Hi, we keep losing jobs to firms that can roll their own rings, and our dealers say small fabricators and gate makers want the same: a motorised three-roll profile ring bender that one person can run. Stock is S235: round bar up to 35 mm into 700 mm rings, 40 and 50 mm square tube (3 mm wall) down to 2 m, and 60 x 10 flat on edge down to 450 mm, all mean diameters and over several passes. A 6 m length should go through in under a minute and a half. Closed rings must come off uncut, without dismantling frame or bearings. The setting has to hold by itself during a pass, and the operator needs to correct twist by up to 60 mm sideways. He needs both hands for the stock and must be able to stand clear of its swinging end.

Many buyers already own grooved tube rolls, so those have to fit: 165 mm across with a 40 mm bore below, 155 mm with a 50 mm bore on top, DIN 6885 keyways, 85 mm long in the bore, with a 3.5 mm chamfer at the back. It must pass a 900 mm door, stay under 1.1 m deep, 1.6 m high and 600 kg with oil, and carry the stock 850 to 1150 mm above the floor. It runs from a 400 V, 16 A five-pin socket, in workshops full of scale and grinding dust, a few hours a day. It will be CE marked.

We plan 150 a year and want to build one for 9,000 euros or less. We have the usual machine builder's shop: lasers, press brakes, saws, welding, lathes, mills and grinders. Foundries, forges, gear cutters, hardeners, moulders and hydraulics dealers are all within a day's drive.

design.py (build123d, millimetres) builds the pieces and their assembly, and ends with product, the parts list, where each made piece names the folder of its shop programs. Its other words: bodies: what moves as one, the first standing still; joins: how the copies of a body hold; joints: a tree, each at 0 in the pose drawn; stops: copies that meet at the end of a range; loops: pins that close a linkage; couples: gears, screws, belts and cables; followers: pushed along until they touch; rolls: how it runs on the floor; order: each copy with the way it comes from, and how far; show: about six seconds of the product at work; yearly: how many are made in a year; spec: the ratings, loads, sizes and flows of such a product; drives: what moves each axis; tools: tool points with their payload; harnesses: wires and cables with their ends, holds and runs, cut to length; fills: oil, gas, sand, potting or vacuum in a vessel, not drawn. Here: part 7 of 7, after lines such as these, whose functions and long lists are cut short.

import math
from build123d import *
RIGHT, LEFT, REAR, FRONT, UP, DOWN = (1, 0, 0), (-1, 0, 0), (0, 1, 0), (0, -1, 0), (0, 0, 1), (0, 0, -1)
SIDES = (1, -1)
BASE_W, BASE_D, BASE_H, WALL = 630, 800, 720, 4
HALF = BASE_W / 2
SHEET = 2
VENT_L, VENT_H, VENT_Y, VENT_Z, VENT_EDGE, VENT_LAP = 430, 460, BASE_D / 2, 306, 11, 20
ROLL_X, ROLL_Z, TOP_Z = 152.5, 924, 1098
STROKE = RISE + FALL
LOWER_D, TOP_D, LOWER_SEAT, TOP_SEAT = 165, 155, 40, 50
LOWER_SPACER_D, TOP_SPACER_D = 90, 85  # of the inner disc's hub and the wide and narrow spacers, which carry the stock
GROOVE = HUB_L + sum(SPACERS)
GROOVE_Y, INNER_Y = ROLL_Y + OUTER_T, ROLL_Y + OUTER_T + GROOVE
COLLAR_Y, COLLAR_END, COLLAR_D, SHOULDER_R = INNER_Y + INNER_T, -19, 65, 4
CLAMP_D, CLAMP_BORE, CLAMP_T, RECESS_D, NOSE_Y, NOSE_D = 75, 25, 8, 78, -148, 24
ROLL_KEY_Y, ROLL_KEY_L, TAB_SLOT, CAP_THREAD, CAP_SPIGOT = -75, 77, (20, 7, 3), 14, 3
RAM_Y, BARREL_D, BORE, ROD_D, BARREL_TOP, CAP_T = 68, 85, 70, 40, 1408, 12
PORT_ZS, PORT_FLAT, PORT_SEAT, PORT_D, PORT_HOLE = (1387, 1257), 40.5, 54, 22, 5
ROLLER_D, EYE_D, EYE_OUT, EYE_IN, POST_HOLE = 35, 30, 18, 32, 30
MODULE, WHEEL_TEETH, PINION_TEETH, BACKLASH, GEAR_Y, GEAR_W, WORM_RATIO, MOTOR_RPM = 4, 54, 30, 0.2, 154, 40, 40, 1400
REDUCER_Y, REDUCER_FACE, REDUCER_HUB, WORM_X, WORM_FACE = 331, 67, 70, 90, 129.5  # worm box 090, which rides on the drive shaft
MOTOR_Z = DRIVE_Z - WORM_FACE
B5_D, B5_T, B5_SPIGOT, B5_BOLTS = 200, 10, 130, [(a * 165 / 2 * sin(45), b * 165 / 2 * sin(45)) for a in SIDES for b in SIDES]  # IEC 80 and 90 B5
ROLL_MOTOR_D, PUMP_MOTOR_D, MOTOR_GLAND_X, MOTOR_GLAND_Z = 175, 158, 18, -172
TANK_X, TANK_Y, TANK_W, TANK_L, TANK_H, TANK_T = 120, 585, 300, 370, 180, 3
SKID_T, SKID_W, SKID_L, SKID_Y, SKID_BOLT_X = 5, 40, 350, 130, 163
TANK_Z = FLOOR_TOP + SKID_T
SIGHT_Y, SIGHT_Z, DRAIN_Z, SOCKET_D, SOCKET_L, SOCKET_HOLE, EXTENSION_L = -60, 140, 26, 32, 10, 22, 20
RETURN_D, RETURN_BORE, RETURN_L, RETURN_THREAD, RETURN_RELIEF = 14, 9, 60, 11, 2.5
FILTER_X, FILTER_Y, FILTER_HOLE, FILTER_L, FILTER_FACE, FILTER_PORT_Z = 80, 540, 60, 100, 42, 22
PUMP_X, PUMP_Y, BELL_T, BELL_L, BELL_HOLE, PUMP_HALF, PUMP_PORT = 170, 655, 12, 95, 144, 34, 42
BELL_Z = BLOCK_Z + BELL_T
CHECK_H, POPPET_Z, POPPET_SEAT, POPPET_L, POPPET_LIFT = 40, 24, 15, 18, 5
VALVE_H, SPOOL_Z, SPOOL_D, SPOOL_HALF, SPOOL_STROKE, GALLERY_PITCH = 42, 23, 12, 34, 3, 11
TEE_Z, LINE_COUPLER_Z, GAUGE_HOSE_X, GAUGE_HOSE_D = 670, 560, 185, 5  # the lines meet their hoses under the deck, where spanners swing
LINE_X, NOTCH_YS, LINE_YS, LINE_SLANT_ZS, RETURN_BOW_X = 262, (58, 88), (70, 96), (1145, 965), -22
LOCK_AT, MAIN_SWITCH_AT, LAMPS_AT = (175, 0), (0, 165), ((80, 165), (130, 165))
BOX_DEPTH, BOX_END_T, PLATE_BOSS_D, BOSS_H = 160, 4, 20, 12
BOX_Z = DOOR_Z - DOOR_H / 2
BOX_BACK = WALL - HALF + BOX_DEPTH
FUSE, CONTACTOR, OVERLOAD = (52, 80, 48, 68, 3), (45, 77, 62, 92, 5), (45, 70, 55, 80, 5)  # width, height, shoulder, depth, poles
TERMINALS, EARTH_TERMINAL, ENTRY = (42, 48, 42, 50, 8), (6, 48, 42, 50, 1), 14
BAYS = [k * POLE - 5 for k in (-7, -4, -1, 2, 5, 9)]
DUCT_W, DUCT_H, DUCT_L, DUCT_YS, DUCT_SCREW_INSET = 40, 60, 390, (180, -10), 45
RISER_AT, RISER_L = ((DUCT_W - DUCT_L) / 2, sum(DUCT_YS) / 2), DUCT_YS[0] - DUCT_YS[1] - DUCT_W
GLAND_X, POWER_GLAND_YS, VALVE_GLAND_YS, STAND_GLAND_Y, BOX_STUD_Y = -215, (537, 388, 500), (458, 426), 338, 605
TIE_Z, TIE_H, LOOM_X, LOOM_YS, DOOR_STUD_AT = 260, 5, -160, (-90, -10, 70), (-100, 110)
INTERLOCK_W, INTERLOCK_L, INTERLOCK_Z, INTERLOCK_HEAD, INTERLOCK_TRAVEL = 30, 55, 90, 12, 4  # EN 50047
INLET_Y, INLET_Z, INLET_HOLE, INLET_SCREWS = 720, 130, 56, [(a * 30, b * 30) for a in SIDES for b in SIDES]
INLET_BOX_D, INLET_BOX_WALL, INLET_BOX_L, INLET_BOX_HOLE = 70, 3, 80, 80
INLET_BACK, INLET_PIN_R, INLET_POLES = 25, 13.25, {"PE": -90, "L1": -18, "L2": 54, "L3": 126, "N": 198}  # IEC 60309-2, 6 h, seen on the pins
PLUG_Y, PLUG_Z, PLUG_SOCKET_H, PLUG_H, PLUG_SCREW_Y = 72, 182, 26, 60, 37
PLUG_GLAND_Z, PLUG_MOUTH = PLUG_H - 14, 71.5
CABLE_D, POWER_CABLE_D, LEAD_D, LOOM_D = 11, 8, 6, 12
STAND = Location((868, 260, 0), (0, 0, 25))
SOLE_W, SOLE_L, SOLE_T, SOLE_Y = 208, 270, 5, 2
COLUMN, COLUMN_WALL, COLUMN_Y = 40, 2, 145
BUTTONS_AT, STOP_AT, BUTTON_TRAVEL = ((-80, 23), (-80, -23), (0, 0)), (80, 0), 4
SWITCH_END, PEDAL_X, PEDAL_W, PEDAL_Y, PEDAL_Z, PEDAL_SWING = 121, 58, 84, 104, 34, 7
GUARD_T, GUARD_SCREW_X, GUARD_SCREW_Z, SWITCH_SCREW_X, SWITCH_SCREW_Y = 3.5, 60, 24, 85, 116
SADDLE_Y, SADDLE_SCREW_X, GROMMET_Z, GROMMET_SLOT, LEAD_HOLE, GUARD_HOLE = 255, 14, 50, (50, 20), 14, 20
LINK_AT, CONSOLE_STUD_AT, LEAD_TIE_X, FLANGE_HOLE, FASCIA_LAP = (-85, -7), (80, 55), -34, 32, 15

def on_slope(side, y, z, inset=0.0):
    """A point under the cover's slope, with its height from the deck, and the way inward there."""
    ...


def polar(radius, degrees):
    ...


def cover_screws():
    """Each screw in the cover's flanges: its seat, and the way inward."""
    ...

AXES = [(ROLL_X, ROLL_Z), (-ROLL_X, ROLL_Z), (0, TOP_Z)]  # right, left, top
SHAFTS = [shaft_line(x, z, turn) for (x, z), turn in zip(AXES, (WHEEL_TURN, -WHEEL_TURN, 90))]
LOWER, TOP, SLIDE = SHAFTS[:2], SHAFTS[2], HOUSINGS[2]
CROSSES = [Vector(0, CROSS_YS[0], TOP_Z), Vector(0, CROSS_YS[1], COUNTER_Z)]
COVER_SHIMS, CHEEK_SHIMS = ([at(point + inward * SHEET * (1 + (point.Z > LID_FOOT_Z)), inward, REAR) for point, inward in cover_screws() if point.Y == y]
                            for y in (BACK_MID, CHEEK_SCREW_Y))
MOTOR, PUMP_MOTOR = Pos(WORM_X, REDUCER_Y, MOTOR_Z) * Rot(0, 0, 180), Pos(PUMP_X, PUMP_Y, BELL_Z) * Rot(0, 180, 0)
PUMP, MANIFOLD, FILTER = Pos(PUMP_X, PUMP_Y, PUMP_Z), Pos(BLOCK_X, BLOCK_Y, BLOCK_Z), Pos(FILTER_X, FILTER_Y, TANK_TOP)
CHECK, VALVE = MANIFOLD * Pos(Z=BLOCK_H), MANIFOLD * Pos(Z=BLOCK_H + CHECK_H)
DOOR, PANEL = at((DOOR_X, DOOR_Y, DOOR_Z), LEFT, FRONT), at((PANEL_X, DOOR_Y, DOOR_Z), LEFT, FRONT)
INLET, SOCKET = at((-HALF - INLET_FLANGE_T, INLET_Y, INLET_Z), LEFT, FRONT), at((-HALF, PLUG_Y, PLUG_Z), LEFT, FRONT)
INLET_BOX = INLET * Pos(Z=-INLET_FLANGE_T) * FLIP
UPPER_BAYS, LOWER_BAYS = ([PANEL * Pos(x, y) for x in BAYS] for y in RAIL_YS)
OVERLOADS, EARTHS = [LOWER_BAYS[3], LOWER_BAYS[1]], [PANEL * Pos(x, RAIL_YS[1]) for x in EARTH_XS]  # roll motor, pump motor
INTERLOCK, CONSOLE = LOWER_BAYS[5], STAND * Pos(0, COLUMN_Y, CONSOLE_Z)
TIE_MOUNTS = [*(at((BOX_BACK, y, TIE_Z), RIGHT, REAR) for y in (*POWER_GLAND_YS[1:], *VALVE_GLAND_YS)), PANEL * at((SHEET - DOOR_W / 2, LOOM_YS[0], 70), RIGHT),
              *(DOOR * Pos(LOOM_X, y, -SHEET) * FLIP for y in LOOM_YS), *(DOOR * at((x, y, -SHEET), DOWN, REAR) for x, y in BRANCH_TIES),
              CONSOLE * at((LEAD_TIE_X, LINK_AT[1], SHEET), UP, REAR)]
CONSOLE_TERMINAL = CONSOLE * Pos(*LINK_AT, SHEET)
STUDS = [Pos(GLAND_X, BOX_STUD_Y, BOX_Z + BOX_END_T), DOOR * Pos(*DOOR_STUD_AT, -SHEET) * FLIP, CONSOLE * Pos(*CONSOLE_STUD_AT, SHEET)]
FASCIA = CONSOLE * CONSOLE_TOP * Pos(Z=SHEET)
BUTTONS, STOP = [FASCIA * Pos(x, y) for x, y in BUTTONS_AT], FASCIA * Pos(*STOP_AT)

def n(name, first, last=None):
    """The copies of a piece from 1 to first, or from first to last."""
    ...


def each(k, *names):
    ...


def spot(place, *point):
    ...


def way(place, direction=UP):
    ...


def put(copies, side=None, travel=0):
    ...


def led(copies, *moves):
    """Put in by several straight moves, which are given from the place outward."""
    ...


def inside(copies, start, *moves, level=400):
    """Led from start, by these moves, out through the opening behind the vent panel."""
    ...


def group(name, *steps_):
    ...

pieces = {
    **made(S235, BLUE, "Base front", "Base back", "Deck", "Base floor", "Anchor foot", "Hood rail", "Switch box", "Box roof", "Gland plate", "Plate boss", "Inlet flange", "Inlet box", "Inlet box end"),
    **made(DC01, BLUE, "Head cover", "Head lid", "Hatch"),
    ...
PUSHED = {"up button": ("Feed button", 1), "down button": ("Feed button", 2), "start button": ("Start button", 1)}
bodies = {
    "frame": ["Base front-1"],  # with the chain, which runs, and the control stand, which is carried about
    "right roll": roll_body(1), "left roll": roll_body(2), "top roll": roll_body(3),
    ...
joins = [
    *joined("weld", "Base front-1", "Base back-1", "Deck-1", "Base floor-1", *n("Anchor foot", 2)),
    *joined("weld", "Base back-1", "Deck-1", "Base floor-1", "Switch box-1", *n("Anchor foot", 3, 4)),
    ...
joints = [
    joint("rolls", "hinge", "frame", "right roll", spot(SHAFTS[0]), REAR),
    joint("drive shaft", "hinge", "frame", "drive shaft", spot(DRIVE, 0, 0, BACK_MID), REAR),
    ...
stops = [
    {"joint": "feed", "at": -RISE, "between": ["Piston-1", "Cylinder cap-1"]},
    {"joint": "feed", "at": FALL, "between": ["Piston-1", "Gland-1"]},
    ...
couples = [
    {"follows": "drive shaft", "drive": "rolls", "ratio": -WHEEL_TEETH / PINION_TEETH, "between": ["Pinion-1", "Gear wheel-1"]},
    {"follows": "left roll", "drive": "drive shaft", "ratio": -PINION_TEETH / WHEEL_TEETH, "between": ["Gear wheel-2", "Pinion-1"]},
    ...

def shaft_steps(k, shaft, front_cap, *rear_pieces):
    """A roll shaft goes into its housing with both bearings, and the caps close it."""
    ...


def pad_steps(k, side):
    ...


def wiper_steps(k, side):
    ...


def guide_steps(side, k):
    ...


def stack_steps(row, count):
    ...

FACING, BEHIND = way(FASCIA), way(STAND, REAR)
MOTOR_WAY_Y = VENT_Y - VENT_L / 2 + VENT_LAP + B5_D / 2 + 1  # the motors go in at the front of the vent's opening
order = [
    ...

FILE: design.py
    # Slide and cylinder
    group("slide", put("Slide-1"), *shaft_steps(3, *each(1, "Top shaft", "Slide front cap", "Slide shutter", "Shutter leaf", "Slide rear cap")),
          put("Slide shoe-1", RIGHT, 25), put(n("Shoe screw", 2), RIGHT, 70), put("Slide shoe-2", LEFT, 25), put(n("Shoe screw", 3, 4), LEFT, 70),
          put(n("Gallery plug", 2), UP, 15), put("Angle nipple-1", LEFT, 15), put("Angle nipple-2", RIGHT, 15), put("Angle nipple-3", DOWN, 15),
          *pad_steps(1, FRONT), *pad_steps(2, REAR), *wiper_steps(1, UP), *wiper_steps(2, DOWN),
          put("Rod flange-1", UP, 20), put(n("Rod flange screw", 4), UP, 30), put("Yoke key-1", RIGHT, 15)),
    put("@slide", UP, 370),
    group("ram", put("Piston rod-1"), put("Piston O ring-1", UP, 40), put("Piston-1", UP, 40), put("Piston set screw-1", FRONT, 30), put("Piston seal-1", UP, 30)),
    group("gland", put("Gland-1"), put("Rod seal-1", DOWN, 30), put("Rod wiper-1", DOWN, 15), put("Gland O ring-1", UP, 30)),
    group("cylinder", put("Cylinder plate-1"), put("Cylinder barrel-1", UP, 20), put("Cylinder cap-1", UP, 30), put(n("Port boss", 2), RIGHT, 20),
          put("@ram", DOWN, 200), put("@gland", DOWN, 120), put(n("Straight union", 2), RIGHT, 20)),
    led("@cylinder", (0, -65, 0), (0, 0, 90)), put(n("Cylinder plate washer", 8), UP, 10), put(n("Cylinder plate screw", 8), UP, 55),
    # Drive
    group("reducer", put(each(1, "Reducer", "Reducer wheel", "Reducer worm")), put("Torque arm-1", FRONT, 20), put(n("Reducer bolt", 4), FRONT, 30)),
    group("gear drive", put("Back plate-1"), put(each(1, "Pinion bearing inner", "Pinion bearing outer"), FRONT, 30),
          put("Bearing retainer-1", FRONT, 20), put(n("Retainer screw", 4), FRONT, 20), put("Drive shaft-1", REAR, 90),
          led("Pinion key-1", (0, 0, 12), (0, -65, 0)), led("Pinion key-2", (0, 0, -12), (0, -65, 0)), put("Pinion-1", FRONT, 65), put("End washer-3", FRONT, 20), put("End screw-3", FRONT, 35),
          put("Reducer key-1", UP, 15), put("@reducer", REAR, 440), put("Arm spacer-1", LEFT, 130), put("Arm screw-1", REAR, 75),
          put("Shaft collar-1", REAR, 275), put("Sprocket key-1", UP, 15), put("Small sprocket-1", REAR, 95), put(n("Hub set screw", 4, 5), UP, 20),
          put(each(3, "Tail bearing inner", "Tail bearing outer"), REAR, 30), put("Circlip-1", REAR, 15)),
    put(n("Stay", 4), REAR, 20), led("@gear drive", (0, 95, 0), (0, 0, 520)), put(n("Stay screw", 4), REAR, 120),
    put([*n("Cardan yoke", 2), *n("Cardan cross", 2), "Cardan sleeve-1", "Cardan spline-1"], REAR, 90), put("Hub set screw-1", RIGHT, 20),
    group("tail stand", put("Tail foot-1"), put("Tail plate-1", UP, 20), put(n("Tail gusset", 2), (0, 1, 1), 30), put("Tail tube-1", REAR, 40),
          put(each(1, "Tail bearing inner", "Tail bearing outer"), FRONT, 30), put("Bearing sleeve-1", REAR, 100),
          put(each(2, "Tail bearing inner", "Tail bearing outer"), REAR, 30),
          put("Countershaft-1", REAR, 235), put("Limiter key-1", RIGHT, 15), put("Limiter hub-1", FRONT, 125), put("Hub set screw-3", RIGHT, 35),
          put("Large sprocket-1", FRONT, 105), put("Limiter nut-1", FRONT, 95), put("Yoke key-2", RIGHT, 15)),
    put("Tail shim-1", REAR, 160), put("@tail stand", REAR, 70), put(n("Tail bolt", 4), UP, 35), put(n("Tail dowel", 2), UP, 30), put("Hub set screw-2", RIGHT, 20),
    {**put("Chain-1"), "in_place": "wound"},  # laid round both sprockets and shut with a connecting link
    group("idler", put("Tensioner stud-1"), put(each(1, "Tensioner", "Tensioner roller"), FRONT, 30)),
    put("@idler", LEFT, 100), put(n("Tensioner washer", 2), LEFT, 100), put("Tensioner bolt-1", FRONT, 90), put("Tensioner nut-1", REAR, 25),
    # Switchgear and mains, while the base is empty
    group("switchgear", put("Mounting plate-1"), put([*n("Din rail", 2), *n("Wire duct", 2), "Transformer-1", "Interlock bracket-1"], LEFT, 20),
          put("Riser duct-1", LEFT, 70), put(n("Switchgear screw", 16), LEFT, 100),
          put(each(1, "Interlock switch", "Interlock plunger"), REAR, 20), put(n("Interlock screw", 2), REAR, 45), put("Control fuse holder-1", LEFT, 20),
          put(["Fuse holder-1", "Line contactor-1", *n("Contactor", 2), *n("Overload relay", 2), *n("Terminal strip", 3), *n("Earth terminal", 2)], LEFT, 20)),
    put("@switchgear", LEFT, 200), put(n("Mounting plate screw", 4), LEFT, 200),
    group("inlet", put("Inlet flange-1"), put("Inlet box-1", RIGHT, 20), put("Inlet box end-1", RIGHT, 20), put("Power cable gland-4", RIGHT, 20),
          put("Mains inlet-1", LEFT, 35), put(n("Inlet screw", 4), LEFT, 20)),
    put("@inlet", LEFT, 130), put(n("Inlet flange screw", 4), LEFT, 20),
    # Oil
    put(each(1, "Gauge case", "Gauge dial", "Gauge hand", "Gauge glass"), FRONT, 60), led("Gauge clamp-1", (0, 30, 0), (120, 0, 0)),
    led(n("Gauge screw", 2), (0, 12, 0), (120, 0, 0)), led("Gauge union-1", (0, 14, 0), (120, 0, 0)),  # tightened from the open side of the head
    put(n("Line clamp", 2), RIGHT, 80), *(led(line, (17, 0, 0), (0, 0, 160), (220, 0, 0)) for line in each(1, "Lift line", "Feed line")),
    put(n("Line clamp", 3, 4), RIGHT, 80), put(n("Clamp cover", 2), RIGHT, 80), put(n("Clamp bolt", 2), RIGHT, 80),
    *(inside(union, (LINE_X, y, z)) for union, y, z in zip(each(1, "Line tee", "Line coupler"), LINE_YS, (TEE_Z, LINE_COUPLER_Z))),
    group("pump set", put("Bell housing-1"), put(each(1, "Pump", "Pump shaft"), DOWN, 45), put(n("Pump screw", 4), DOWN, 75), put("Coupling-1", UP, 90)),
    group("valve block", put("Manifold-1"), put("Straight union-4", DOWN, 20), put("Relief valve-1", LEFT, 35), put("Straight union-6", LEFT, 20),
          put("Elbow union-1", RIGHT, 20)),
    group("filter", put("Return filter-1"), put("Filter O ring-1", DOWN, 110), put("Return pipe-1", DOWN, 20), put("Straight union-7", LEFT, 20)),
    group("tank lid", put("Tank lid-1"), put(each(1, "Bell gasket", "Manifold gasket"), UP, 10), put("@pump set", UP, 175), put("Strainer-1", REAR, 20),
          put("Straight union-3", FRONT, 20), put("Pump line-1", FRONT, 20), put("@valve block", UP, 40), put(n("Manifold screw", 2), UP, 90),
          put("@filter", UP, 170), put(n("Filter screw", 2), UP, 25), put("Return line-1", LEFT, 20), put("Breather-1", UP, 20)),
    group("power pack", put("Tank shell-1"), put("Tank end-1", LEFT, 20), put("Tank face-1", RIGHT, 20), put("Tank socket-1", RIGHT, 20), put("Tank socket-2", REAR, 20),
          put("Tank baffle-1", UP, TANK_H), put(n("Tank skid", 2), DOWN, 20), put("Tank rim-1", UP, 20), put("Sight glass-1", RIGHT, 20),
          put("Tank gasket-1", UP, 20), put("@tank lid", UP, 210), put(n("Tank screw", 8), UP, 25)),
    led("@power pack", (0, 0, 75), (0, VENT_Y - TANK_Y - SOCKET_L / 2, 0), (400, 0, 0)), put("Drain extension-1", REAR, 40), put("Drain plug-1", REAR, 20),
    inside(["Skid bolt-1", "Skid bolt-3"], (TANK_X, TANK_Y + SKID_Y, TANK_Z)), inside(["Skid bolt-2", "Skid bolt-4"], (TANK_X, TANK_Y - SKID_Y, TANK_Z)),
    led(each(1, "Pump motor", "Pump motor shaft"), (0, 0, 105), (0, MOTOR_WAY_Y - PUMP_Y, 0), (0, 0, -95), (300, 0, 0)),
    *(inside(f"Pump motor bolt-{k}", (PUMP_X + x, PUMP_Y + y, BELL_Z), (0, 0, 35.5), (1.2 * x - 12, 0, 0)) for k, (x, y) in enumerate(B5_BOLTS, 1)),
    led(each(1, "Roll motor", "Roll motor shaft"), (0, 0, -70), (0, MOTOR_WAY_Y - REDUCER_Y, 0), (0, 0, -210), (380, 0, 0)),
    *(inside(f"Motor bolt-{k}", (WORM_X - x, REDUCER_Y - y, MOTOR_Z), (0, 0, -31), (-x / 2, -y / 2, 0), level=350) for k, (x, y) in enumerate(B5_BOLTS, 1)),
    group("check valve", put(["Check valve-1", *n("Check poppet", 2)]), put(n("Valve O ring", 4), DOWN, 10)),
    group("solenoid valve", put(each(1, "Solenoid valve", "Valve spool")), put(n("Valve O ring", 5, 8), DOWN, 10)),
    *(led(valve, (0, 0, 10), (220, 0, 0)) for valve in ("@check valve", "@solenoid valve")), led(n("Valve screw", 4), (0, 0, 95), (220, 0, 0)),
    led("Straight union-5", (0, -20, 0), (220, 0, 0)), {**put(each(1, "Feed hose", "Lift hose", "Gauge hose")), "in_place": "threaded"},
    # Socket and door
    put("Control socket-1", LEFT, 35), put(n("Socket screw", 2), LEFT, 20),
    *(led(piece, (0, 0, 25), (-150, 0, 0)) for piece in each(1, "Earth washer", "Earth nut")),
    group("door", put("Door-1"), put([*n("Hinge knuckle", 2), *n("Hinge leaf", 2)], REAR, 20), put("Earth stud-2", RIGHT, 20), put(each(1, "Lock body", "Lock insert"), LEFT, 40),
          put(each(1, "Switch head", "Switch knob"), LEFT, 20), put(n("Lamp", 2), LEFT, 45), put(["Main switch-1", *n("Ring nut", 3)], RIGHT, 45),
          put("Lock cam-1", RIGHT, 20), put("Cam screw-1", RIGHT, 20), put(["Earth washer-2", *n("Tie mount", 6, 11)], RIGHT, 20), put("Earth nut-2", RIGHT, 20)),
    put("Door seal-1", LEFT, 20), led("@door", (0, 15, 0), (-80, 0, 0)), put(n("Hinge screw", 4), LEFT, 25),
    # Covers, guides and rolls
    group("head lid", put("Head lid-1"), *(put(f"Lid nut-{k}", on_slope(s, 0, 0)[1], 10) for k, s in enumerate(SIDES, 1))),
    led("@head lid", (0, 12, 0), (0, 0, 60)), put("Head cover-1", FRONT, 380), put(n("Tube nipple", 2), DOWN, 15),
    put(n("Cover shim", len(COVER_SHIMS)), REAR, 25),
    *(led(f"Cheek shim-{k}", (0, 20, 0), (-s * 14, 0, 0), (0, 95, 0), (0, 0, 40)) for k, s in enumerate(SIDES, 1)),
    *(put(f"Cover screw-{k}", -inward, 15) for k, (_, inward) in enumerate(cover_screws(), 1)), put(n("Cover screw", 15, 16), FRONT, 20),
    *guide_steps("right", 1), *guide_steps("left", 2), put(n("Guide screw", 4), REAR, 128), put(n("Guide nut", 4), REAR, 20),
    group("hood", put("Hood shell-1"), put("Right pocket-1", LEFT, 70), put("Left pocket-1", RIGHT, 70), put(n("Pocket floor", 2), DOWN, 170),
          put("Hood end-1", REAR, 20), put(n("Hatch nut", 4), DOWN, 10)),
    led("@hood", (0, 110, 0), (0, 0, 450)), put(n("Hood screw", 2), RIGHT, 20), put(n("Hood screw", 3, 4), LEFT, 20),
    put("Hatch-1", UP, 20), put(n("Hatch screw", 4), UP, 20), put("Vent panel-1", RIGHT, 20), put(n("Vent screw", 4), RIGHT, 20),
    *(put(key, way(shaft, RIGHT), 15) for key, shaft in zip([*n("Lower roll key", 2), "Top roll key-1"], SHAFTS)),
    *stack_steps("Lower", 2), *stack_steps("Top", 1), put(n("Clamp washer", 3), FRONT, 45), put(n("Roll nut", 3), FRONT, 35),
    # Control stand
    group("console", put("Console shell-1"), put(n("Panel nut", 4), way(FASCIA, DOWN), 10), put("Console tray-1", DOWN, 120),
          put("Earth stud-3", UP, 120), put(["Earth washer-3", "Console terminal-1", "Tie mount-12"], UP, 120), put("Earth nut-3", UP, 120)),
    group("panel", put("Console panel-1"), put("Stop disc-1", FACING, 10),
          *(put([f"{button} {piece}-{k}" for piece in ("head", "ring", "cap")], FACING, 20) for button, k in PUSHED.values()),
          put(each(1, "Stop head", "Stop mushroom"), FACING, 20), put([*n("Contact block", 3), "Stop block-1"], way(FASCIA, DOWN), 20)),
    group("foot switch", put(["Foot switch-1", *n("Pedal", 2)]), put("Pedal guard-1", UP, 60), put(n("Guard screw", 2), BEHIND, 20)),
    group("stand", put("Stand sole-1"), put("Stand column-1", UP, 20), put("Stand handle-1", way(STAND, FRONT), 20), put("Stand flange-1", UP, 20),
          put("Flange grommet-1", UP, 15), put("Grommet-1", BEHIND, 15), put("Lead grommet-1", way(STAND, FRONT), 15),
          put("@foot switch", way(STAND, FRONT), 140), put(n("Foot switch screw", 2), DOWN, 20),
          put("@console", UP, 20), put(n("Console screw", 4), UP, 130), put("Cable saddle-1", UP, 20), put(n("Saddle screw", 2), UP, 15)),
    put("@stand", UP, 20), put("Control plug-1", LEFT, 25), put("@panel", FACING, 60), put(n("Panel screw", 4), FACING, 15),
]


# ---------------------------------------------------------------- wiring

def end(copy, place, point, out, by, **more):
    return {"on": copy, "by": by, "at": spot(place, *point), "out": way(place, out), **more}


def screw_row(copy, place, pins, out, by="ferrule"):
    """Terminals at these points of a device, by their numbers."""
    middle = sum((Vector(p) for p in pins.values()), Vector()) / len(pins)
    return end(copy, place, middle, out, by, pins={str(k): spot(place, *p) for k, p in pins.items()})


def poles(copy, place, size, side, used=None):
    """The upper (1) or lower (-1) terminals of a device on a rail."""
    width, height, shoulder, _, count = size
    return screw_row(copy, place, {k: ((k - (count + 1) / 2) * width / count, side * height / 2, shoulder - ENTRY) for k in used or range(1, count + 1)}, (0, side, 0))


def earth_ring(k, out):
    return {**end(f"Earth stud-{k}", STUDS[k - 1], (0, 0, 1), RIGHT, "ring M6", row=way(STUDS[k - 1])), "out": list(out)}


def fork_at(place, point, along):
    return {"at": spot(place, *point), "along": way(place, along)}


def tied(k, d):
    return {"tie": f"Tie mount-{k}", **fork_at(TIE_MOUNTS[k - 1], (0, 0, TIE_H + d / 2), REAR)}


def gland_grip(copy, y):
    return {"by": copy, "at": [GLAND_X, y, BOX_Z - 9], "along": list(UP)}


def stripped(y):
    return {"by": "strip", "at": [GLAND_X, y, BOX_Z + 35], "along": list(UP)}


def cable(kind, d, start, finish, *cores):
    return {"kind": kind, "d": d, "from": start, "to": finish, "cores": [[net, str(a), str(b), colour, amps] for net, a, b, colour, amps in cores]}


def under_box(y):
    """From the tie on the box's back, in a bow, up into the gland."""
    return ["tie", 255, [BOX_BACK + 12, y, BOX_Z - 45], [(BOX_BACK + 12 + GLAND_X) / 2, y, BOX_Z - 85], "gland"]


PHASES, PHASE_COLOURS, EARTH = (1, 2, 3), ("brown", "black", "grey"), "green-yellow"
ROLL_AMPS, PUMP_AMPS, MAINS_AMPS, VALVE_AMPS, COIL_AMPS, CONTROL_AMPS = 3.5, 1.9, 5.7, 1.7, 0.3, 2.4
STAND_NETS = {"READY": CONTROL_AMPS, "ENABLE": CONTROL_AMPS, "RUN": CONTROL_AMPS, "UP": VALVE_AMPS, "DOWN": VALVE_AMPS, "RIGHT": COIL_AMPS, "LEFT": COIL_AMPS, "PE": 0}
STAND_CORES = [(net, k, k, EARTH if net == "PE" else "black", amps) for k, (net, amps) in enumerate(STAND_NETS.items(), 1)]


def mains_harness():
    """The inlet is wired and its gland tightened on the bench. Each terminal lies behind its pin; N stays empty, as the transformer takes 400 V."""
    y, in_wall = POWER_GLAND_YS[0], {"after": "Inlet flange screw-1"}
    terminals = {pole: polar(INLET_PIN_R, angle) + Vector(0, 0, -INLET_BACK) for pole, angle in INLET_POLES.items()}
    return {"name": "Mains", "after": "Power cable gland-4",
            "ends": {"inlet": screw_row("Mains inlet-1", INLET, terminals, DOWN),
                     "terminals": {**poles("Terminal strip-1", LOWER_BAYS[0], TERMINALS, -1, range(5, 9)), **in_wall}},
            "holds": {"inlet gland": {"by": "Power cable gland-4", "after": "Inlet screw-1", **fork_at(INLET_BOX, (0, 0, INLET_BOX_L + BOX_END_T + 9), UP)},
                      "gland": {**gland_grip("Power cable gland-1", y), **in_wall}},
            "runs": [["inlet", 68, "inlet gland", 400, [GLAND_X + 85, INLET_Y - 50, INLET_Z - 30], [GLAND_X + 30, y + 40, INLET_Z - 45], "gland", 133, "terminals"]],
            "cables": [cable("4x1.5 cable", POWER_CABLE_D, "inlet", "terminals", ("PE", "PE", 5, EARTH, 0),
                             *((f"L{k}", f"L{k}", k + 5, PHASE_COLOURS[k - 1], MAINS_AMPS) for k in PHASES))]}


def earth_harness():
    return {"name": "Frame earth", "after": "Socket screw-1",
            "ends": {"terminal": poles("Terminal strip-1", LOWER_BAYS[0], TERMINALS, -1, [1]), "stud": earth_ring(1, FRONT)},
            "runs": [["terminal", 135, "stud"]], "wires": [["PE", "terminal.1", "stud.1", f"1.5 mm2 {EARTH}"]]}


def motor_harness(name, k, place, d, amps, length, *bends):
    y = POWER_GLAND_YS[k]
    cores = [(f"{name.upper()} {j}", j, j, PHASE_COLOURS[j - 1], amps) for j in PHASES]
    return {"name": f"{name} motor", "after": "Socket screw-1",
            "ends": {"motor": end(f"{name} motor-1", place, (d / 2 + MOTOR_GLAND_X, 0, MOTOR_GLAND_Z), DOWN, "lead"), "strip": stripped(y),
                     "relay": poles(f"Overload relay-{k}", OVERLOADS[k - 1], OVERLOAD, -1, PHASES), "earth": poles(f"Earth terminal-{k}", EARTHS[k - 1], EARTH_TERMINAL, -1)},
            "holds": {"tie": tied(k, POWER_CABLE_D), "gland": gland_grip(f"Power cable gland-{k + 1}", y)},
            "runs": [["motor", length, *bends, *under_box(y), 44, "strip"], ["strip", 75, "relay"], ["strip", 95, "earth"]],
            "cables": [cable("4x1.5 cable", POWER_CABLE_D, "motor", "strip", *cores, ("PE", 4, 4, EARTH, 0))],
            "wires": [*([net, f"strip.{j}", f"relay.{j}", f"1.5 mm2 {colour}", amps] for net, j, _, colour, _ in cores), ["PE", "strip.4", "earth.1", f"1.5 mm2 {EARTH}"]]}


def valve_harness(name, k, first):
    y, side = VALVE_GLAND_YS[k - 1], SIDES[k - 1]
    return {"name": f"{name} coil", "after": "Socket screw-1",
            "ends": {"coil": end("Solenoid valve-1", VALVE, (-55, side * 56, SPOOL_Z), LEFT, "mould"),
                     "terminals": poles("Terminal strip-2", LOWER_BAYS[2], TERMINALS, -1, range(first, first + 3))},
            "holds": {"tie": tied(k + 2, LEAD_D), "gland": gland_grip(f"Valve cable gland-{k}", y)},
            "runs": [["coil", 325, [-70, y, 350], *under_box(y), 133, "terminals"]],
            "cables": [cable("3x0.75 cable", LEAD_D, "coil", "terminals", (name.upper(), 1, first, "brown", VALVE_AMPS), ("0V", 2, first + 1, "blue", VALVE_AMPS), ("PE", 3, first + 2, EARTH, 0))]}


def socket_harness():
    return {"name": "Socket", "after": "Socket screw-1",
            "ends": {"socket": screw_row("Control socket-1", SOCKET, {k + 1: (4 * SIDES[k // 4], 7 * (k % 4 - 1.5), -12) for k in range(8)}, DOWN),
                     "terminals": poles("Terminal strip-3", LOWER_BAYS[4], TERMINALS, -1)},
            "holds": {"gland": gland_grip("Control cable gland-1", STAND_GLAND_Y)},
            "runs": [["socket", 425, [GLAND_X + 15, PLUG_Y + 70, 150], [GLAND_X, STAND_GLAND_Y - 65, 100], "gland", 131, "terminals"]],
            "cables": [cable("8x1.5 cable", CABLE_D, "socket", "terminals", *STAND_CORES)]}


def panel_harness():
    """Single wires in the ducts, and a wrapped loom that hangs in a loop beside the door's hinges."""
    upper = {"fuses": ("Fuse holder-1", FUSE), "control fuses": ("Control fuse holder-1", FUSE), "line": ("Line contactor-1", CONTACTOR),
             "right": ("Contactor-1", CONTACTOR), "left": ("Contactor-2", CONTACTOR)}
    lower = {"mains": ("Terminal strip-1", TERMINALS), "pump relay": ("Overload relay-2", OVERLOAD), "coils": ("Terminal strip-2", TERMINALS),
             "roll relay": ("Overload relay-1", OVERLOAD), "stand": ("Terminal strip-3", TERMINALS)}
    ends = {"switch": {**screw_row("Main switch-1", DOOR * Pos(*MAIN_SWITCH_AT), {k + 1: (-25, 12 * (k % 3 - 1), -32 - 14 * (k // 3)) for k in range(6)}, LEFT), "after": "Hinge screw-1"},
            **{f"lamp {k}": screw_row(f"Lamp-{k}", DOOR * Pos(x, y), {1: (0, -11, -28), 2: (0, -11, -34)}, FRONT) for k, (x, y) in enumerate(LAMPS_AT, 1)},
            "door": earth_ring(2, REAR), "interlock": screw_row("Interlock switch-1", INTERLOCK, {1: (-4, 0, INTERLOCK_Z), 2: (4, 0, INTERLOCK_Z)}, DOWN)}
    holds = {f"{duct}{k}": fork_at(PANEL, (x, y, 35), RIGHT) for duct, y in zip("ab", DUCT_YS) for k, x in enumerate(BAYS[:-1])}
    runs = [{"via": [stop for k in range(len(upper)) for stop in (0, f"{duct}{k}")][1:], "in": f"Wire duct-{j}"} for j, duct in enumerate("ab", 1)]
    for duct, word, side in (("a", "in", 1), ("b", "out", -1)):
        for k, (name, (copy, size)) in enumerate(upper.items()):
            ends[f"{name} {word}"] = poles(copy, UPPER_BAYS[k], size, side)
            runs.append({"via": [f"{duct}{k}", 0, f"{name} {word}"], "dressed": True})
        winding = "secondary" if side > 0 else "primary"
        ends[winding] = screw_row("Transformer-1", UPPER_BAYS[5], {1: (-5, side * 48, 37), 2: (5, side * 48, 37)}, (0, side, 0))
    runs += [{"via": ["a4", 0, spot(PANEL, BAYS[5], DUCT_YS[0], 37), "secondary"], "in": "Wire duct-1"}, {"via": ["b4", 0, "b5"], "in": "Wire duct-2"},
             {"via": ["b5", 0, "primary"], "dressed": True}, {"via": ["b5", 0, spot(INTERLOCK, 0, 0, 35), "interlock"], "dressed": True}]
    for k, (name, (copy, size)) in enumerate(lower.items()):
        ends[name] = poles(copy, LOWER_BAYS[k], size, 1)
        runs.append({"via": [f"b{k}", 0, name], "dressed": True})
    holds |= {"b5": fork_at(PANEL, (BAYS[5], DUCT_YS[1], 35), RIGHT), "corner": fork_at(PANEL, (RISER_AT[0], DUCT_YS[1], 35), REAR),
              "box tie": {**tied(5, LOOM_D), "after": "Socket screw-1"}, "lower tie": tied(6, LOOM_D), "middle tie": tied(7, LOOM_D), "upper tie": tied(8, LOOM_D),
              "fork": {**fork_at(DOOR, (LOOM_X, LOOM_YS[-1] + 25, -SHEET - TIE_H - LOOM_D / 2), REAR), "body": "door"},
              "lamp tie": tied(9, 5), "branch tie": tied(10, 5), "switch tie": tied(11, 9)}
    runs += [{"via": ["a0", 0, spot(PANEL, RISER_AT[0], DUCT_YS[0] - 15, 35), "corner"], "in": "Riser duct-1"}, {"via": ["corner", 0, "b0"], "in": "Wire duct-2"},
             {"via": ["corner", 105, "box tie", 265, spot(PANEL, -180, -195, 115), "lower tie", 80, "middle tie", 80, "upper tie", 25, "fork"], "cover": "spiral"},
             ["fork", 105, "switch tie", 80, "switch"], ["fork", 55, "door"], ["fork", 115, "branch tie", 85, "lamp tie", 80, "lamp 1"], ["lamp tie", 130, "lamp 2"]]
    power = [path for k in PHASES for path in (
        (f"L{k}", MAINS_AMPS, f"mains.{k + 5}", f"switch.{k}"), (f"S{k}", MAINS_AMPS, f"switch.{k + 3}", f"fuses in.{k}"),
        (f"F{k}", MAINS_AMPS, f"fuses out.{k}", f"line in.{k}"), (f"P{k}", ROLL_AMPS, f"line out.{k}", f"right in.{k}", f"left in.{k}"),
        (f"P{k}", PUMP_AMPS, f"line out.{k}", f"pump relay.{k}"), (f"R{k}", ROLL_AMPS, f"left out.{4 - k}", f"right out.{k}", f"roll relay.{k}"))]
    power += [path for k in (1, 2) for path in ((f"F{k}", 0.3, f"fuses out.{k}", f"control fuses in.{k}"), (f"T{k}", 0.3, f"control fuses out.{k}", f"primary.{k}"))]
    control = [("SECONDARY", CONTROL_AMPS, "secondary.1", "control fuses in.3"), ("24V", CONTROL_AMPS, "lamp 1.1", "control fuses out.3", "interlock.1"),
               ("DOOR SHUT", CONTROL_AMPS, "interlock.2", "pump relay.4"), ("PUMP COOL", CONTROL_AMPS, "pump relay.5", "roll relay.4"),
               ("READY", CONTROL_AMPS, "roll relay.5", "stand.1"), ("ENABLE", CONTROL_AMPS, "stand.2", "line in.4"),
               ("RUN", CONTROL_AMPS, "stand.3", "line out.4", "line in.5", "lamp 2.1"),
               ("UP", VALVE_AMPS, "stand.4", "coils.6"), ("DOWN", VALVE_AMPS, "stand.5", "coils.1"),
               ("RIGHT", COIL_AMPS, "stand.6", "left out.4"), ("RIGHT COIL", COIL_AMPS, "left in.4", "right in.5"),
               ("LEFT", COIL_AMPS, "stand.7", "right out.4"), ("LEFT COIL", COIL_AMPS, "right in.4", "left in.5"),
               ("0V", CONTROL_AMPS, "mains.2", "secondary.2", "left out.5", "right out.5", "coils.7", "line out.5", "coils.2", "lamp 1.2", "lamp 2.2")]
    wires = [[net, a, b, size, amps] for size, paths in (("1.5 mm2 black", power), ("0.75 mm2 red", control)) for net, amps, *pins in paths for a, b in zip(pins, pins[1:])]
    return {"name": "Panel", "after": "Fuse holder-1", "ends": ends, "holds": holds, "runs": runs, "wires": [*wires, ["PE", "mains.1", "door.1", f"1.5 mm2 {EARTH}"]]}


def link_row(side):
    return screw_row("Console terminal-1", CONSOLE_TERMINAL, {k: (side * 10, 8 * (k - 2), 9) for k in (1, 2, 3)}, (side, 0, 0))


def pedal_harness():
    """The foot switch's own lead rises in the column."""
    return {"name": "Pedals", "after": "Control plug-1",
            "ends": {"pedals": end("Foot switch-1", STAND, (0, SWITCH_END, GUARD_SCREW_Z), REAR, "lead"), "link": link_row(1)},
            "holds": {"tie": tied(12, LEAD_D)},
            "runs": [["pedals", 825, spot(STAND, -2, COLUMN_Y - 1, 55), spot(STAND, 4, COLUMN_Y - 7, 400), spot(CONSOLE, 2, -7, -12), "tie", 36.5, "link"]],
            "cables": [cable("3x0.75 cable", LEAD_D, "pedals", "link", *((net, k, k, "black", COIL_AMPS) for k, net in enumerate(("GO", "RIGHT", "LEFT"), 1)))]}


def stand_harness():
    """The control cable lies round the back of the base and rises in the column."""
    floor, beside = CABLE_D / 2, -HALF - PLUG_SOCKET_H - PLUG_GLAND_Z
    blocks = dict(zip(("up", "down", "start", "stop"), [*BUTTONS, STOP]))
    ends = {"plug": end("Control socket-1", SOCKET, (0, -PLUG_MOUTH, PLUG_SOCKET_H + PLUG_GLAND_Z), FRONT, "heavy-duty", drawn="Control plug-1", amps=16),
            "strip": {"by": "strip", **fork_at(CONSOLE, (0, 8, 6), UP)}, "earth": earth_ring(3, way(STAND, LEFT)), "link": link_row(-1),
            **{name: screw_row(copy, place, {j + 1: (side * 15, 10 * (j % 2) - 5, 10 * (j // 2) - 36) for j in range(count)}, (side, 0, 0))
               for (name, place), copy, side, count in zip(blocks.items(), [*n("Contact block", 3), "Stop block-1"], (1, 1, 1, -1), (4, 2, 2, 4))}}
    lying = [[x, y, floor] for x, y in ((beside, 200), (beside, 280), (beside, 450), (beside, 760), (-290, 870), (50, 880), (280, 852), (410, 808), (510, 746), (600, 667))]
    paths = [("READY", "strip.1", "stop.1"), ("ENABLE", "strip.2", "stop.2", "start.1"), ("RUN", "strip.3", "start.2", "stop.3"), ("GO", "stop.4", "up.1", "link.1", "up.3"),
             ("UP", "strip.4", "up.2"), ("NOT UP", "up.4", "down.1"), ("DOWN", "strip.5", "down.2"), ("RIGHT", "strip.6", "link.2"), ("LEFT", "strip.7", "link.3")]
    return {"name": "Stand", "after": "Control plug-1", "ends": ends,
            "holds": {"saddle": {"by": "Cable saddle-1", **fork_at(STAND, (0, SADDLE_Y, SOLE_T + floor), FRONT)}, "fork": fork_at(CONSOLE, (0, 25, 28), REAR)},
            "runs": [["plug", 2055, [beside, 110, 30], *lying, "saddle"],
                     ["saddle", 865, spot(STAND, 0, COLUMN_Y + COLUMN / 2, GROMMET_Z - 3), spot(STAND, 0, COLUMN_Y + 9, 130), "strip", 30, "fork"],
                     ["fork", 150, spot(CONSOLE, LINK_AT[0] - 20, 30, 20), "link"], ["fork", 85, "earth"], *(["fork", 125, name] for name in blocks)],
            "cables": [cable("8x1.5 grey cable", CABLE_D, "plug", "strip", *STAND_CORES)],
            "wires": [*([net, a, b, "1.5 mm2 black", STAND_NETS.get(net, VALVE_AMPS)] for net, *pins in paths for a, b in zip(pins, pins[1:])), ["PE", "strip.8", "earth.1", f"1.5 mm2 {EARTH}"]]}


# Supplies: 400 V three-phase, 5.7 A, from the inlet through the main switch and 10 A fuses; 24 V AC, 2.4 A, from the fused 100 VA transformer.
# Line contactor: feeds both motors; the start button pulls it in, and its make contact (pair 4) latches it.
# Roll motor with its brake, 3.5 A: line contactor, then contactors 1 (right) and 2 (left), whose break contacts (pair 4) lock each other out, and overload relay 1; cable Roll motor.
# Pump motor, 1.9 A: line contactor and overload relay 2; cable Pump motor.
# Valve coils, 1.7 A each: straight from the up and down buttons, the down button through the up button's break contact; cables Up coil and Down coil.
# Stop button: two break contacts. 1-2, in series with both overload contacts, drops the line contactor; 3-4 cuts off pedals and feed buttons. Either alone stops the rolls.
# The other buttons make on 1-2 and break on 3-4. All four and the pedals are reached by cables Socket, Stand and Pedals.
# Door interlock: first in the stop button's chain, so an open door drops every coil; wired in Panel.
# Main switch and the lamps for 24 V and for the pump: the door loom of Panel.
# Earth: terminals 1, 2 and 5 of strip 1, 3 and 8 of strip 2, 8 of strip 3 and both single terminals clamp onto their rail, which joins them; 2 of strip 1 earths the 24 V supply.
harnesses = [mains_harness(), earth_harness(), panel_harness(), socket_harness(), pedal_harness(), stand_harness(), valve_harness("Down", 1, 1), valve_harness("Up", 2, 6),
             motor_harness("Roll", 1, MOTOR, ROLL_MOTOR_D, ROLL_AMPS, 340, [-75, 358, 410]), motor_harness("Pump", 2, PUMP_MOTOR, PUMP_MOTOR_D, PUMP_AMPS, 475, [20, 615, 490], [-110, 515, 420])]

ROLL_RPM = MOTOR_RPM / WORM_RATIO * PINION_TEETH / WHEEL_TEETH  # 19.4, or 10 m/min
OIL_BAR = 150
FEED_FORCE = round(OIL_BAR / 10 * math.pi * BORE ** 2 / 4, -2)
BENDING_FORCE, STOCK_Y = 45000, INNER_Y - GROOVE / 2
ROLL_TORQUE = 530  # 10.2 N m x 72 x 0.72
# Square tube 50 x 50 x 3 yields over the span of 305 at 31 kN; the cylinder gives 57.7.
# The top shaft runs from 179 to 74 above the lower ones. Stock runs on three rims or on three spacers, which have the same surface speed either way.
# On the rims, flat 100 x 15 goes in at 175 and bar 30 bends to 400 at 148. On the spacers, bar 35 bends to 600 at 89 and flat 60 x 10 on edge to 350 at 96.
# Stacks from the collar outward; all are equally long, so that washer and nut stay where they are:
#   52 for square tube 50, as drawn: inner disc, narrow, middle, wide, outer disc. The hub and the wide spacer carry its walls.
#   40.5 for square tube 40: inner disc, narrow, wide, outer disc, middle in the recess.
#   36 for round bar 35: inner disc with its hub to the collar, narrow, wide, middle, outer disc. The bar runs on the wide spacer.
#   10.5 for flat 10 on edge: inner disc with its hub to the collar, narrow, outer disc, middle in the recess, wide.
# Round tube takes grooved rolls of its own. A closed ring more than 30 deep leaves its groove once the top outer disc is off.
PASS_TURN = 270
ROLLER_TURN = round(PASS_TURN * LOWER_D / ROLLER_D)  # the stock turns the side rollers
HOLDING, FEEDING, LIFTING = ({"valve": s * SPOOL_STROKE, "feed check": abs(s) * POPPET_LIFT, "lift check": abs(s) * POPPET_LIFT} for s in (0, 1, -1))

PUMP_OUTLET, TANK_RETURN = spot(PUMP, 0, 5 - PUMP_HALF, -PUMP_PORT), spot(FILTER, 0, 0, 5 - FILTER_L - RETURN_L)

product = {
    "name": "Three-roll profile ring bender",
    "yearly": 150,
    "pieces": pieces, "bodies": bodies, "joins": joins, "joints": joints, "stops": stops, "couples": couples,
    "followers": [{"joint": "shutter leaf", "between": ["Shutter leaf-1", "Slide rear cap-1"], "toward": 1}],
    "loops": [{"between": ["front cross", "top roll"], "at": list(CROSSES[0] + Vector(s * 22, 0, 0)), "axis": list(RIGHT)} for s in SIDES],  # both trunnions of the cross
    "drives": [
        {"joint": "rolls", "by": ["Roll motor-1", "Roll motor shaft-1"], "rated": ROLL_TORQUE, "peak": 1100, "speed": round(6 * ROLL_RPM), "brake": True},
        {"joint": "feed", "by": ["Cylinder barrel-1", "Piston-1"], "rated": FEED_FORCE, "peak": FEED_FORCE, "speed": 9, "brake": True},
        {"joint": "pump", "by": ["Pump motor-1", "Pump motor shaft-1"], "rated": 5.1, "peak": 11, "speed": 6 * MOTOR_RPM, "brake": False},
        {"joint": "valve", "by": ["Solenoid valve-1", "Valve spool-1"], "rated": 60, "peak": 90, "speed": 100, "brake": False},
    ],
    "tools": [{"on": "Top outer disc-1", "at": [0, ROLL_KEY_Y, TOP_Z - TOP_D / 2], "payload_kg": 25},  # a closed ring hangs on the top roll
              *({"on": f"Lower outer disc-{k}", "at": [x, ROLL_KEY_Y, z + LOWER_D / 2], "payload_kg": 35} for k, (x, z) in enumerate(AXES[:2], 1))],  # 6 m of flat 100 x 15
    "order": order, "harnesses": harnesses,
    "show": [
        {"move": {"start button": BUTTON_TRAVEL}, "seconds": 0.2},
        {"move": {"start button": 0, "down button": BUTTON_TRAVEL, **FEEDING}, "seconds": 0.2},
        {"move": {"feed": 55, "gauge": 90, "pump": 1440}, "seconds": 1},
        {"move": {"down button": 0, **HOLDING, "right pedal": PEDAL_SWING}, "seconds": 0.2},
        {"move": {"rolls": PASS_TURN}, "seconds": 1.5, "steady": True},
        {"move": {"right pedal": 0, "down button": BUTTON_TRAVEL, **FEEDING}, "seconds": 0.2},
        {"move": {"feed": 90, "gauge": 160, "pump": 2880, "right guide": 45, "left guide": 45}, "seconds": 1},
        {"move": {"down button": 0, **HOLDING, "left pedal": PEDAL_SWING}, "seconds": 0.2},
        {"move": {"rolls": 0, "right roller": ROLLER_TURN, "left roller": ROLLER_TURN}, "seconds": 1.5, "steady": True},
        {"move": {"left pedal": 0, "up button": BUTTON_TRAVEL, **LIFTING}, "seconds": 0.2},
        {"move": {"feed": 0, "gauge": 0, "pump": 4320, "right guide": 0, "left guide": 0}, "seconds": 1},
        {"move": {"up button": 0, **HOLDING}, "seconds": 0.2},
    ],
    "fills": [{"in": "Tank shell-1", "of": "mineral oil", "litres": 14}],
    "spec": {
        "grams": 490000,
        "size": [None, BASE_D - NOSE_Y, BARREL_TOP],  # the width depends on where the stand is put
        "volts": 400, "watts": 2250,
        "work": [{"drive": "feed", "by": "fluid", "out": "feed", "travel": STROKE, "newtons": BENDING_FORCE, "rated": FEED_FORCE}],
        "loads": [{"on": "Top narrow spacer-1", "newtons": FEED_FORCE, "way": list(UP), "at": [0, STOCK_Y, TOP_Z - TOP_SPACER_D / 2]},
                  *({"on": f"Lower narrow spacer-{k}", "newtons": FEED_FORCE / 2, "way": list(DOWN), "at": [x, STOCK_Y, z + LOWER_SPACER_D / 2]} for k, (x, z) in enumerate(AXES[:2], 1)),
                  {"joint": "rolls", "newton_metres": ROLL_TORQUE}, {"in": "Cylinder barrel-1", "bar": OIL_BAR}],
        "flows": [{"of": "oil", "bar": 5, "in": PUMP_OUTLET, "out": TANK_RETURN},  # idling
                  *({"of": "oil", "bar": OIL_BAR, "bore": 3, "in": PUMP_OUTLET, "out": [BORE / 2 + 3, RAM_Y, z], "open": valves, "shut": HOLDING}  # 2.2 l/min at 5 m/s
                    for valves, z in zip((FEEDING, LIFTING), PORT_ZS))],
        "mates": [*([f"Lower shaft-{k}", "keyed shaft 40", spot(shaft, 0, 0, COLLAR_Y), list(FRONT)] for k, shaft in enumerate(LOWER, 1)),
                  ["Top shaft-1", "keyed shaft 50", spot(TOP, 0, 0, COLLAR_Y), list(FRONT)], ["Lower outer disc-1", "keyed hub 40"], ["Top outer disc-1", "keyed hub 50"],
                  ["Reducer-1", "IEC 90 B5 input"], ["Manifold-1", "NG6 subplate"], ["Manifold-1", "cavity 08"], ["Port boss-1", "G1/4 port"], ["Port boss-2", "G1/4 port"],
                  ["Console panel-1", "22 hole", spot(STOP), FACING]],
    },
}
